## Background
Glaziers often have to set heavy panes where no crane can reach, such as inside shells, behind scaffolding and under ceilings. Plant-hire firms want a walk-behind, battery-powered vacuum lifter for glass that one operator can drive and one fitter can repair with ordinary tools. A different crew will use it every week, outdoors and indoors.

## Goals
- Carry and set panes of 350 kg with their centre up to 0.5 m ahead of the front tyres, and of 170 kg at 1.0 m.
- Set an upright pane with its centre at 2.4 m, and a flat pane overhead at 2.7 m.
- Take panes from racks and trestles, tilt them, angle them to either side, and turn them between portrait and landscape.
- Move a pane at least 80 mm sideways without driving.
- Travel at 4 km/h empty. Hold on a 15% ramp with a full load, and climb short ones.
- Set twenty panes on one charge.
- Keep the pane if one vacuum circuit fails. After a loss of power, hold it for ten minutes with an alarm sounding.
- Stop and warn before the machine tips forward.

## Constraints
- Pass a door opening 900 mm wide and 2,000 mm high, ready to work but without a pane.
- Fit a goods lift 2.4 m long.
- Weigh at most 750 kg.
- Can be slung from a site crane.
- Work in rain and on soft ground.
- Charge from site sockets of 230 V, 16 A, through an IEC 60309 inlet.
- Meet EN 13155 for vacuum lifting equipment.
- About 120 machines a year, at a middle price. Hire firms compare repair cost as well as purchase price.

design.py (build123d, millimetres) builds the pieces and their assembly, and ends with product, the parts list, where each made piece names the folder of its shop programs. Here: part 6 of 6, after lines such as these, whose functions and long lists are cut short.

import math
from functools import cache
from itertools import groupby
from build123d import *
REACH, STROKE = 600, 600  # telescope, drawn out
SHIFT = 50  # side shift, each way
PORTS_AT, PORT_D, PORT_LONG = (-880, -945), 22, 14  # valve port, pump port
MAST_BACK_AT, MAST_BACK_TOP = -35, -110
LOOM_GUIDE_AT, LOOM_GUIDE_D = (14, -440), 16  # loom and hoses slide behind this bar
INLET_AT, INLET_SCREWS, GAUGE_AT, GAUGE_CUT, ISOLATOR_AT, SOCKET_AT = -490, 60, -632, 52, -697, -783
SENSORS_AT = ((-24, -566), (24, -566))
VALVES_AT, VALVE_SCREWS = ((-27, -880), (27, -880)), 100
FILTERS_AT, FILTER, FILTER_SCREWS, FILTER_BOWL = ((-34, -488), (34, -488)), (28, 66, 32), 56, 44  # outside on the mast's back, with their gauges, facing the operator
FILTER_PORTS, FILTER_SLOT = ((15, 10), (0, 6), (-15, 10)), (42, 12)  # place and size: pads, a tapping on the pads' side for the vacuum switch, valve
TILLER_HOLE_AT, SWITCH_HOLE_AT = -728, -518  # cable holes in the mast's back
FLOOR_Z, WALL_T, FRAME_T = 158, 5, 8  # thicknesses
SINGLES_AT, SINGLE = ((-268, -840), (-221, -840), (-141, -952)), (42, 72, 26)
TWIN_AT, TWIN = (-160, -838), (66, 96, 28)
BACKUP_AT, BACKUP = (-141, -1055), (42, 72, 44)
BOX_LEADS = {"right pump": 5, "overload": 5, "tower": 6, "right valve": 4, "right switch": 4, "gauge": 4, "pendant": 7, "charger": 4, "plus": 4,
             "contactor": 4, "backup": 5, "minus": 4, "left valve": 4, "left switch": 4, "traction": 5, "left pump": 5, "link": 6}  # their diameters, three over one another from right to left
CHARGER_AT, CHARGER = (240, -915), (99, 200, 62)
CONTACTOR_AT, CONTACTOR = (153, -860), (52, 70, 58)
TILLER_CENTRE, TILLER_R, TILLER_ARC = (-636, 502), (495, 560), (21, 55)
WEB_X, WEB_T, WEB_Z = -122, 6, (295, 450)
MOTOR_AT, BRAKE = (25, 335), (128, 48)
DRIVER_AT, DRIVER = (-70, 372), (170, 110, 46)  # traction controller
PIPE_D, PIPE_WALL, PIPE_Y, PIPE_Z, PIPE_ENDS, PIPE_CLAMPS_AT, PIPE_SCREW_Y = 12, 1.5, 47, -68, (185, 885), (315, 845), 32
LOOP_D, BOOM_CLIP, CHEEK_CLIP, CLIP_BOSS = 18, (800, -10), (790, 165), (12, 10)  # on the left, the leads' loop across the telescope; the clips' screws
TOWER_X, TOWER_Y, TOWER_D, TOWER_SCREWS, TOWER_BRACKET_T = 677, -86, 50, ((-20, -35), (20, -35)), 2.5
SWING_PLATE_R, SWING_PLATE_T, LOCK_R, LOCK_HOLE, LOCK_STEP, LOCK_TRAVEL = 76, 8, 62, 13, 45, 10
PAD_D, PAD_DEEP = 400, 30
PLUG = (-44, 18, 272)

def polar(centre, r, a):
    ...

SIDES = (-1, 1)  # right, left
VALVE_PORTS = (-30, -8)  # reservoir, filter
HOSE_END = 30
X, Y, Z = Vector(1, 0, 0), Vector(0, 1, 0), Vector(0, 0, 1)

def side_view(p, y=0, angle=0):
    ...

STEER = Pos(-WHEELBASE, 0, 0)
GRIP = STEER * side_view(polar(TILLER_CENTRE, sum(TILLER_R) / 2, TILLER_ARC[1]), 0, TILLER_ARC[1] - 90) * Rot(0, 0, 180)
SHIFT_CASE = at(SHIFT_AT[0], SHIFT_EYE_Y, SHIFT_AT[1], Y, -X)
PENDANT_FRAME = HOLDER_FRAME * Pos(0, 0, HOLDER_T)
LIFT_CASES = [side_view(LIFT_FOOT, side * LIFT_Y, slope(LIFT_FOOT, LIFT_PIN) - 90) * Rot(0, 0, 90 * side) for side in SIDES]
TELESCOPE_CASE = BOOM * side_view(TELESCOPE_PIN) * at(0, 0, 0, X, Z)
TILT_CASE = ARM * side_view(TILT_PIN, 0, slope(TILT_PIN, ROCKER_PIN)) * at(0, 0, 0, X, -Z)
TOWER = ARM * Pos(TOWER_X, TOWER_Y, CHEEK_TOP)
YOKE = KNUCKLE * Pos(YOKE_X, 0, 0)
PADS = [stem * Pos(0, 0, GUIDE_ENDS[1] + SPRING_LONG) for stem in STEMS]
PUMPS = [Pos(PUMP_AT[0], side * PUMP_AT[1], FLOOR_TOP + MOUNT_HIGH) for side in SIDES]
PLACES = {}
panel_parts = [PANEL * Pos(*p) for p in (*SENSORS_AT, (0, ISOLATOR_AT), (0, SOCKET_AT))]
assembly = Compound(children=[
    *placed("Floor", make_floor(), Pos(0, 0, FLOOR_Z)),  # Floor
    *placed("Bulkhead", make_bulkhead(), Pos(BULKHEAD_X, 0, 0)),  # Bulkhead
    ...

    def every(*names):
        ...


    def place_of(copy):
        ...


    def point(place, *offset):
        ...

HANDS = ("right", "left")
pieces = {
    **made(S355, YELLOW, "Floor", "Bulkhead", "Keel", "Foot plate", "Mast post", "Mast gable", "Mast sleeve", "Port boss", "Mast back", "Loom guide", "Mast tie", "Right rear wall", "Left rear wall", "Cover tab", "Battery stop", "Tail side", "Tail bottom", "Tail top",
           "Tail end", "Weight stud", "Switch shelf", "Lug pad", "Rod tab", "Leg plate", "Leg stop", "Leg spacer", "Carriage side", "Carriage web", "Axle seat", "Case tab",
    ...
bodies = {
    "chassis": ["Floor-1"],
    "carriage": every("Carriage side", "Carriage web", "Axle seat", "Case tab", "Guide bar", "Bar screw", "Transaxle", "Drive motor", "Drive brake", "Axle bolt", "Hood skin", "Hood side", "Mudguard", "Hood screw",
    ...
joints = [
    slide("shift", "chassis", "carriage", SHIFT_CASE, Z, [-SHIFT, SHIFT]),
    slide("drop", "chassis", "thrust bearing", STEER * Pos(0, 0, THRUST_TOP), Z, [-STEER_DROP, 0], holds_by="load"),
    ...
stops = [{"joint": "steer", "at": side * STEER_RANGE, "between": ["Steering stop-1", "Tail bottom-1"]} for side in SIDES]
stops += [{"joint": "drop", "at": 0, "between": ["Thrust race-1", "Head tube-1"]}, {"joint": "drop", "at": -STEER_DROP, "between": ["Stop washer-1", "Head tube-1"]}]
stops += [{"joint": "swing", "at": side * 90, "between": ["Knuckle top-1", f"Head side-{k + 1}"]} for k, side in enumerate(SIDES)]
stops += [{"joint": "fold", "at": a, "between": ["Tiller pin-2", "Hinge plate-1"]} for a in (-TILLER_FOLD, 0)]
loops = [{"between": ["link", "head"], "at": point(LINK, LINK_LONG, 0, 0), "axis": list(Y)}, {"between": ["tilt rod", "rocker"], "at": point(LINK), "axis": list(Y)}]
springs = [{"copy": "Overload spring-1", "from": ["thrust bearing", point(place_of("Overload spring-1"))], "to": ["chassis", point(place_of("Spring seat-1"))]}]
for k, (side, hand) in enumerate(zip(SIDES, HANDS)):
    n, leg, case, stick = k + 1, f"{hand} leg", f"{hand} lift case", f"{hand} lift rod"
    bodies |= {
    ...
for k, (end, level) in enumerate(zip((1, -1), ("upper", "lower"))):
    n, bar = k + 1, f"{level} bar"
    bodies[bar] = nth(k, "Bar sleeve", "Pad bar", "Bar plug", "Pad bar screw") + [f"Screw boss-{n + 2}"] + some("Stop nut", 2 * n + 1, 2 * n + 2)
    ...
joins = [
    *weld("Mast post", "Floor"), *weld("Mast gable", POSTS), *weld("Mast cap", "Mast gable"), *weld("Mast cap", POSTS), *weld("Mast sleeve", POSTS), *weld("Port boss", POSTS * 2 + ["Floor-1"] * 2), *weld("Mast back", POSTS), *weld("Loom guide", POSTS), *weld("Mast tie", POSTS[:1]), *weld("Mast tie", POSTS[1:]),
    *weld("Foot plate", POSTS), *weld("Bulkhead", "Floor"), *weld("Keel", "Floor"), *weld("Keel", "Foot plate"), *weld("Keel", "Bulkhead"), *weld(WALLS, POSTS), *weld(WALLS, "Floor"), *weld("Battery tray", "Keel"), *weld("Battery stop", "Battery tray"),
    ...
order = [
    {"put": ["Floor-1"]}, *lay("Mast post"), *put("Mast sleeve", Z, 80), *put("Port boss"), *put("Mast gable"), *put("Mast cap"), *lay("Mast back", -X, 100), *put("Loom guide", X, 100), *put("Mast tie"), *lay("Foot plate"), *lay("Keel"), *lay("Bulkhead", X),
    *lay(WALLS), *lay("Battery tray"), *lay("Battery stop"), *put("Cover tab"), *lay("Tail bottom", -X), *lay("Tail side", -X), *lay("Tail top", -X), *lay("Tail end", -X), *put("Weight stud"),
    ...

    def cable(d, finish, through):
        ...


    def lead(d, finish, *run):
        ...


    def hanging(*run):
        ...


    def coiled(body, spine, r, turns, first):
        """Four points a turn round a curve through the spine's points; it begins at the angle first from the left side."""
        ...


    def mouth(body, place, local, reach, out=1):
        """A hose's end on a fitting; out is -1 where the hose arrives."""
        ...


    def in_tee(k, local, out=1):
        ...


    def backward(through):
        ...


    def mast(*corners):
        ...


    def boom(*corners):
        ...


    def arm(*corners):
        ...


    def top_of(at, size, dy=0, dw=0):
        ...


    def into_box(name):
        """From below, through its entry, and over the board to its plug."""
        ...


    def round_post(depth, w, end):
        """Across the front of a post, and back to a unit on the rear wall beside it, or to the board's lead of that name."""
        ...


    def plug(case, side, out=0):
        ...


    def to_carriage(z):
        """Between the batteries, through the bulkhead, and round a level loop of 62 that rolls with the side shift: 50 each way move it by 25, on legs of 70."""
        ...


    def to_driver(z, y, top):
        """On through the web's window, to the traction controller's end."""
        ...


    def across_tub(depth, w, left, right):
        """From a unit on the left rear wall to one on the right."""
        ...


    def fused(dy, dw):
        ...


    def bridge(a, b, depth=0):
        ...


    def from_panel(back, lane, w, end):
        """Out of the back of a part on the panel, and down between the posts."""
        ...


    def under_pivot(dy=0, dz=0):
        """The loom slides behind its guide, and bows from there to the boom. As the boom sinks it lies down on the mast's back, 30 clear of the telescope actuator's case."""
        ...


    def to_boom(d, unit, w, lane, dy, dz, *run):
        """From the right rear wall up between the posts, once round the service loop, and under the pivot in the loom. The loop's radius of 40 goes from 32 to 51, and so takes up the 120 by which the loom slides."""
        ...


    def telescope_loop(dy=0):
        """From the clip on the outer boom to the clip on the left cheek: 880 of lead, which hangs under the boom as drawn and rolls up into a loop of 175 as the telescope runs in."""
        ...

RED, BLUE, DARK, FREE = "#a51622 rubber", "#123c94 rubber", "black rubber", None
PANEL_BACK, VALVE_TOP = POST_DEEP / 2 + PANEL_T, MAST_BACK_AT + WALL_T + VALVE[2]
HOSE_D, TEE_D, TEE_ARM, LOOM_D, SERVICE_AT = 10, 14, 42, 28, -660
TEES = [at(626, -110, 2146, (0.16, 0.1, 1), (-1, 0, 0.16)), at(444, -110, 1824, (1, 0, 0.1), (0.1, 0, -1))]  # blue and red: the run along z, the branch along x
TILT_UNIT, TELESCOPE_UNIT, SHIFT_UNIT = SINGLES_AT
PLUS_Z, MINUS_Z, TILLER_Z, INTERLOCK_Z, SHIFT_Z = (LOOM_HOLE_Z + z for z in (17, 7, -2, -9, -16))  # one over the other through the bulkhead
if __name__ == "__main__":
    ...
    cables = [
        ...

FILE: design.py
        *[lead(d, DARK, *across_tub(80, w, fused(-20, dw), top_of(unit, SINGLE, -8, -26 + 12 * k))) for k, (d, w, dw, unit) in enumerate(((10, -902, 38, TILT_UNIT), (10, -913, 22, TELESCOPE_UNIT), (7, -923, 6, SHIFT_UNIT)))],
        lead(4, RED, *bridge(top_of(CONTACTOR_AT, CONTACTOR, -21, -10), fused(0, 52), 24)),
        *[lead(4, colour, *across_tub(84, w, fused(*tap), pole)) for colour, w, tap, pole in ((RED, -1000, (-20, -12), "plus"), (DARK, -1005, (-12, -52), "minus"))],
        lead(4, DARK, *across_tub(80, -858, top_of(CONTACTOR_AT, CONTACTOR, 0, 20), "contactor")),
        lead(4, DARK, *across_tub(76, -1028, top_of(CHARGER_AT, CHARGER, -8, -90), "charger")),
        *[lead(BOX_LEADS[name], DARK, *mast(tap, (out, *tap[1:]), (out, tap[1], -1112)), *into_box(name)) for name, tap, out in (("link", top_of(SHIFT_UNIT, SINGLE, -12, -26), 6), ("backup", top_of(BACKUP_AT, BACKUP), 14))],
        *[lead(6, DARK, *bridge(a, b)) for a, b in ((top_of(SHIFT_UNIT, SINGLE, -12, 26), top_of(TWIN_AT, TWIN, -6, -38)), (top_of(TWIN_AT, TWIN, -22, 22), top_of(TELESCOPE_UNIT, SINGLE, 6, 24)),
                                                    (top_of(TELESCOPE_UNIT, SINGLE, -8, 24), top_of(TILT_UNIT, SINGLE, 0, 24)))],
        lead(5, DARK, *round_post(88, -919, "traction")[:0:-1], *mast((88, 0, -919)), *to_driver(INTERLOCK_Z, 65, 338)),
        *[lead(9, DARK, "carriage", (WEB_X + WEB_T + DRIVER[2], -12 - 6 * side, 405), (MOTOR_AT[0] + 12 * side, -12 - 6 * side, 405), (MOTOR_AT[0] + 12 * side, 40, 405)) for side in SIDES],
        lead(5, DARK, "carriage", (WEB_X + WEB_T + DRIVER[2], 4, 420), (-45, 4, 420), (MOTOR_AT[0], 136, 420), (MOTOR_AT[0], 136, MOTOR_AT[1] + BRAKE[0] / 2)),
        lead(7, DARK, *round_post(90, -926, top_of(SHIFT_UNIT, SINGLE, 8, -8))[:0:-1], *mast((90, 0, -926)), *to_carriage(SHIFT_Z), (-132, 45, 300), (-124, 45, 255), point(SHIFT_CASE, -46, 0, 155)),
        # The tiller's lead lies on the tail in a half loop round the post, 270 long; full lock to the right takes 230.
        lead(8, DARK, "tiller", point(GRIP, -36, 0, 0), *[point(STEER * side_view(polar(TILLER_CENTRE, sum(TILLER_R) / 2, a))) for a in (44, 34, 26, 20)], "steering", (-1030, 0, 640), (-1012, 18, 588), (-1008, -14, 588),
             FREE, "chassis", (-829, -34, 584), (-826, 0, 583), *mast((20, 0, TILLER_HOLE_AT), (20, -8, -800), (20, 0, -985)), *to_driver(TILLER_Z, 80, 352)),
        *[lead(d, DARK, f"{hand} lift case", plug(LIFT_CASES[k], end * side), plug(LIFT_CASES[k], end * side, 48), "chassis", (-572, side * (11 + 5 * end), 648), (-564, side * (11 + 5 * end), 440 + 6 * side),
               *round_post(98 + 5 * end, -985 + 6 * side, top_of(TWIN_AT, TWIN, 12 + 6 * end, 12 * side - 18))[1:]) for k, (side, hand) in enumerate(zip(SIDES, HANDS)) for d, end in ((8, -1), (6, 1))],
        lead(LOOM_D, "#2a2a2c rubber", *under_pivot()),  # the loom's sleeve
        lead(LOOP_D, DARK, *telescope_loop()),  # the loop's sleeve
        to_boom(10, top_of(TELESCOPE_UNIT, SINGLE, 8, 2), -902, 22, 4, -7, *boom((160, 48, -102), (470, 48, -102), (545, 50, -134), (545, -PLUG[1], -141)), plug(TELESCOPE_CASE, 1)),
        to_boom(10, top_of(TILT_UNIT, SINGLE, 8, 4), -913, 6, 4, 7, *boom((160, 48, -84), (500, 48, -84), (580, 63, -80), (700, 68, -28)), *telescope_loop(-3), *arm((712, 70, 150), (712, 66, 208)), "tilt case", plug(TILT_CASE, -1, 45), plug(TILT_CASE, -1)),
        to_boom(6, "tower", -924, 14, 9, 0, *boom((190, 50, -93), (240, 50, -93), (320, 60, -94), (500, 60, -94), (580, 72, -85), (700, 76, -28)), *telescope_loop(5), *arm((736, 78, 150), (736, 74, 200), (720, -70, 196), (722, -86, 128), (TOWER_X, TOWER_Y, 128)), point(TOWER, 0, 0, 6)),

        lead(5, DARK, *mast((-60, 0, SWITCH_HOLE_AT), (27, 0, SWITCH_HOLE_AT), (27, -16, -600), (27, -16, -760), (14, 0, -830), (14, 0, -962)), *round_post(84, -962, "overload")),
        cable(6, "#e6e6e4 plastic", mouth("chassis", PENDANT_FRAME * Pos(-14, 0, 0), -Z, 30) + hanging((-1074, -184, 1207), (-1072, -184, 1150), (-1058, -180, 1105))[1:-1]
              + coiled("chassis", [(-1051, -184, 1098), (-999, -184, 1015), (-926, -180, 913), (-838, -165, 811), (-730, -142, 720), (-632, -105, 665)], 6.5, 80, 0)
              + hanging((-628, -98, 664), (-612, -62, 640), (-618, -30, 606))[1:-1] + mouth("chassis", panel_parts[3] * Pos(0, 0, 28), -X, 15, -1)),
        lead(7, DARK, *from_panel((PANEL_BACK - 16, 0, SOCKET_AT), 28, -858, "pendant")),
        lead(4, DARK, *from_panel((PANEL_BACK - 36, -10, GAUGE_AT), 26, -1000, "gauge")),
        lead(8, DARK, *mast((PANEL_BACK, 0, INLET_AT), (44, 0, INLET_AT), (44, 0, -580), (48, 46, -600), (48, 46, -770), (30, 46, -960)), *round_post(108, -964, top_of(CHARGER_AT, CHARGER, -20, -86))),
        lead(3, "#8fb020 plastic", *mast((PANEL_BACK, -6, INLET_AT), (40, -6, INLET_AT)), *[point(place_of("Earth terminal-1"), 0, y, 2.5) for y in (-46, -18)]),
        lead(3, "#8fb020 plastic", *[point(place_of("Earth terminal-2"), 0, y, 2.5) for y in (-18, -46)], *[point(place_of("Earth terminal-1"), 0, y, 2.5) for y in (-60, -18)]),
        *[lead(5, colour, *bridge(top_of(CHARGER_AT, CHARGER, dy, -90), fused(24, dw), 34)) for colour, dy, dw in ((RED, -36, -20), (DARK, 20, -52))],
    ]
    for k, (side, hand) in enumerate(zip(SIDES, HANDS)):
        (y, w), sensor, pump = VALVES_AT[k], SENSORS_AT[k], PUMPS[k]
        ports = [(VALVE_TOP + 8, y, w + along) for along in VALVE_PORTS]
        to_pads, tapping, to_valve = ((MAST_BACK_AT + WALL_T + 8, FILTERS_AT[k][0], FILTERS_AT[k][1] + along) for along, _ in FILTER_PORTS)
        cables += [
            lead(4, DARK, *from_panel((PANEL_BACK - 18, sensor[0] - 5 * side, sensor[1] + 3), 28, -1010 - 5 * k, f"{hand} switch")),
            lead(4, DARK, *mast((VALVE_TOP, y, w + 32), (30, y, w + 32), (44, y - 20, -968 - 5 * k)), *round_post(78, -968 - 5 * k, f"{hand} valve")),
            lead(5, DARK, point(pump, -78, 0, 36), point(pump, -96, 0, 36), *(into_box("right pump"), (*mast((84, 150, -1040)), *round_post(84, -1036, "left pump")))[k]),
            lead(10, DARK, point(pump, 48, 0, 112), point(pump, 48, 0, 190), *mast((99, side * 185, PORTS_AT[1])), point(place_of(f"Check valve-{k + 1}"), 18, 0, 19)),
            lead(10, DARK, point(place_of(f"Hose elbow-{k + 1}"), 18, 0, 19), *mast((99, y, PORTS_AT[0]), (50, *ports[0][1:]), ports[0])),
            lead(6, DARK, *mast(tapping, (30, *tapping[1:]), (30, sensor[0] + 3 * side, sensor[1] - 3), (PANEL_BACK - 18, sensor[0] + 3 * side, sensor[1] - 3))),
            lead(10, DARK, *mast(ports[1], (46, *ports[1][1:]), (36, side * 36, -760), (36, side * 36, -590), (18, *to_valve[1:]), to_valve)),
            # The hose hangs in a U, whose bottom rises and falls by 45, and slides behind the loom's guide.
            lead(10, DARK, *mast(to_pads, (42, *to_pads[1:]), (42, side * PIPE_Y, -562), (-20, side * PIPE_Y, -562), (-20, side * PIPE_Y, LOOM_GUIDE_AT[1] + 30)),
                 FREE, *boom((125, side * PIPE_Y, PIPE_Z), (PIPE_ENDS[0] - 40, side * PIPE_Y, PIPE_Z))),
        ]

    def to_pad(m):
        return mouth(f"{('upper', 'lower')[m > 2]} {HANDS[(m - 1) % 2]} pad", place_of(f"Hose end-{m}"), Z, HOSE_END, -1)

    cables += [  # each circuit: a coil from its pipe to the branch of its tee, and the line from pad to pad through the tee's run
        # The blue coil hangs free on the right of the telescope's rod, outside the cheek and the collar, and sags as the telescope runs in.
        cable(HOSE_D, BLUE, mouth("boom", place_of("Pipe coupling-2"), Z, 40) + hanging(*boom((925, -47, -68), (989, -58, -80), (1060, -62, -108), (1101, -61, -101)))[1:-1]
              + coiled("arm", boom((1101, -88, -101), (1351, -88, -118), (1608, -88, -110))[1:], 27, 10, 0)
              + hanging("arm", (403, -66, 2090), (438, -88, 2130), (510, -100, 2148), (577, -110, 2151))[1:-1] + in_tee(0, X, -1)),
        cable(HOSE_D, BLUE, backward(in_tee(0, Z) + hanging("arm", (636, -105, 2196), (660, -100, 2252), "yoke", (706, -68, 2316), (742, 40, 2390), (705, 150, 2440), (715, 222, 2478), (786, 229, 2483))[1:-1] + to_pad(2))
              + in_tee(0, -Z) + hanging("arm", (622, -115, 2095), (595, -130, 2000), (564, -150, 1908), (570, -165, 1800), "yoke", (630, -185, 1712), (720, -200, 1694), (790, -220, 1745), (769, -235, 1861), (720, -245, 1944), (733, -250, 1996), (786, -250, 2005))[1:-1] + to_pad(3)),
        cable(HOSE_D, RED, mouth("boom", place_of("Pipe coupling-4"), Z, 40) + hanging("boom", (-97, 46, 1765), (-30, 50, 1778), (28, 63, 1775))[1:-1]
              + coiled("arm", [(82, 30, 1756), (159, 0, 1709), (254, -38, 1682), (345, -72, 1684)], 33, 9.5, 0) + hanging("arm", (345, -106, 1690), (378, -94, 1643), (434, -104, 1692), (447, -110, 1782))[1:-1] + in_tee(1, X, -1)),
        cable(HOSE_D, RED, backward(in_tee(1, -Z) + hanging("arm", (385, -115, 1815), (332, -125, 1858), (350, -145, 1952), (410, -165, 2056), "yoke", (491, -190, 2190), (579, -215, 2322), (665, -235, 2425), (730, -247, 2474), (786, -250, 2483))[1:-1] + to_pad(1))
              + in_tee(1, Z) + hanging("arm", (500, -108, 1828), (565, -70, 1848), "yoke", (619, 0, 1880), (676, 90, 1926), (712, 190, 1975), (786, 230, 2005))[1:-1] + to_pad(4)),
        *[lead(TEE_D, "chrome", "arm", point(tee, *a), point(tee, *b)) for tee in TEES for a, b in ((Z * TEE_ARM, Z * -TEE_ARM), (X * TEE_ARM, X * 0))],
    ]

    product = {
        "name": "Glazing robot, 350 kg, outdoor",
        "yearly": 120,
        "pieces": pieces,
        "bodies": bodies,
        "joins": joins,
        "joints": joints,
        "stops": stops,
        "loops": loops,
        "springs": springs,
        "followers": [{"joint": "overload plunger", "between": ["Switch plunger-1", "Steering post-1"], "toward": -1}],
        "rolls": {"along": list(X), "wheels": [[f"{hand} {end} wheel", f"{end.title()} tyre-{k + 1}"] for end in ("front", "rear") for k, hand in enumerate(HANDS)]},
        "drives": [
            *[{"joint": f"{hand} front wheel", "by": ["Transaxle-1", f"Wheel hub-{k + 1}"], "rated": 100, "peak": 250, "speed": 350, "brake": True} for k, hand in enumerate(HANDS)],
            {"joint": "shift", "by": ["Shift rod-1", "Shift actuator-1"], "rated": 6000, "peak": 6000, "speed": 5, "brake": True},
            {"joint": "lift", "by": ["Lift tube-1", "Lift rod-1"], "rated": 9900, "peak": 11100, "speed": 1.5, "brake": True},
            {"joint": "telescope", "by": ["Telescope tube-1", "Telescope rod-1"], "rated": 10000, "peak": 10000, "speed": 15, "brake": True},
            {"joint": "tilt", "by": ["Tilt tube-1", "Tilt rod-1"], "rated": 1480, "peak": 1610, "speed": 4, "brake": True},  # up to a tilt of 90, on an arm of 67 or more; then 1140 at 110 and 770 at 135, where the tilt limit keeps the load under 20.6 kN
        ],
        "tools": [{"on": "Yoke hub-1", "at": point(YOKE, (PADS[0].position - YOKE.position).X + PAD_DEEP, 0, 0), "payload_kg": 350}],  # out to 500 from the tyres; it falls to 170 kg at 1000
        "carries": [{"on": every("Pad"), "newtons": 2350}],
        "cables": cables,
        "order": order,
        "show": [
            {"move": {"telescope": -REACH, "lift": -40, "tilt": -40}, "seconds": 1.5},
            {"move": {"roll": 400, "shift": SHIFT}, "seconds": 1},
            {"move": {"lift": 0, "tilt": 0, "telescope": 0, "shift": 0, "turn lock": LOCK_TRAVEL}, "seconds": 1.5},
            {"move": {"turn": 90, "steer": 30}, "seconds": 1},
            {"move": {"turn lock": 0, "lift": 15, "tilt": -70}, "seconds": 1.5},
        ],
        "spec": {"grams": 626000, "volts": 24, "watts": 1500,
                 "flows": [{"of": "air", "bar": -0.7, "in": point(pad, 0, 0, 16), "out": point(end, 0, 0, HOSE_END - 2), "bore": 4} for pad, end in zip(PADS, PLACES["Hose end"])]},
    }
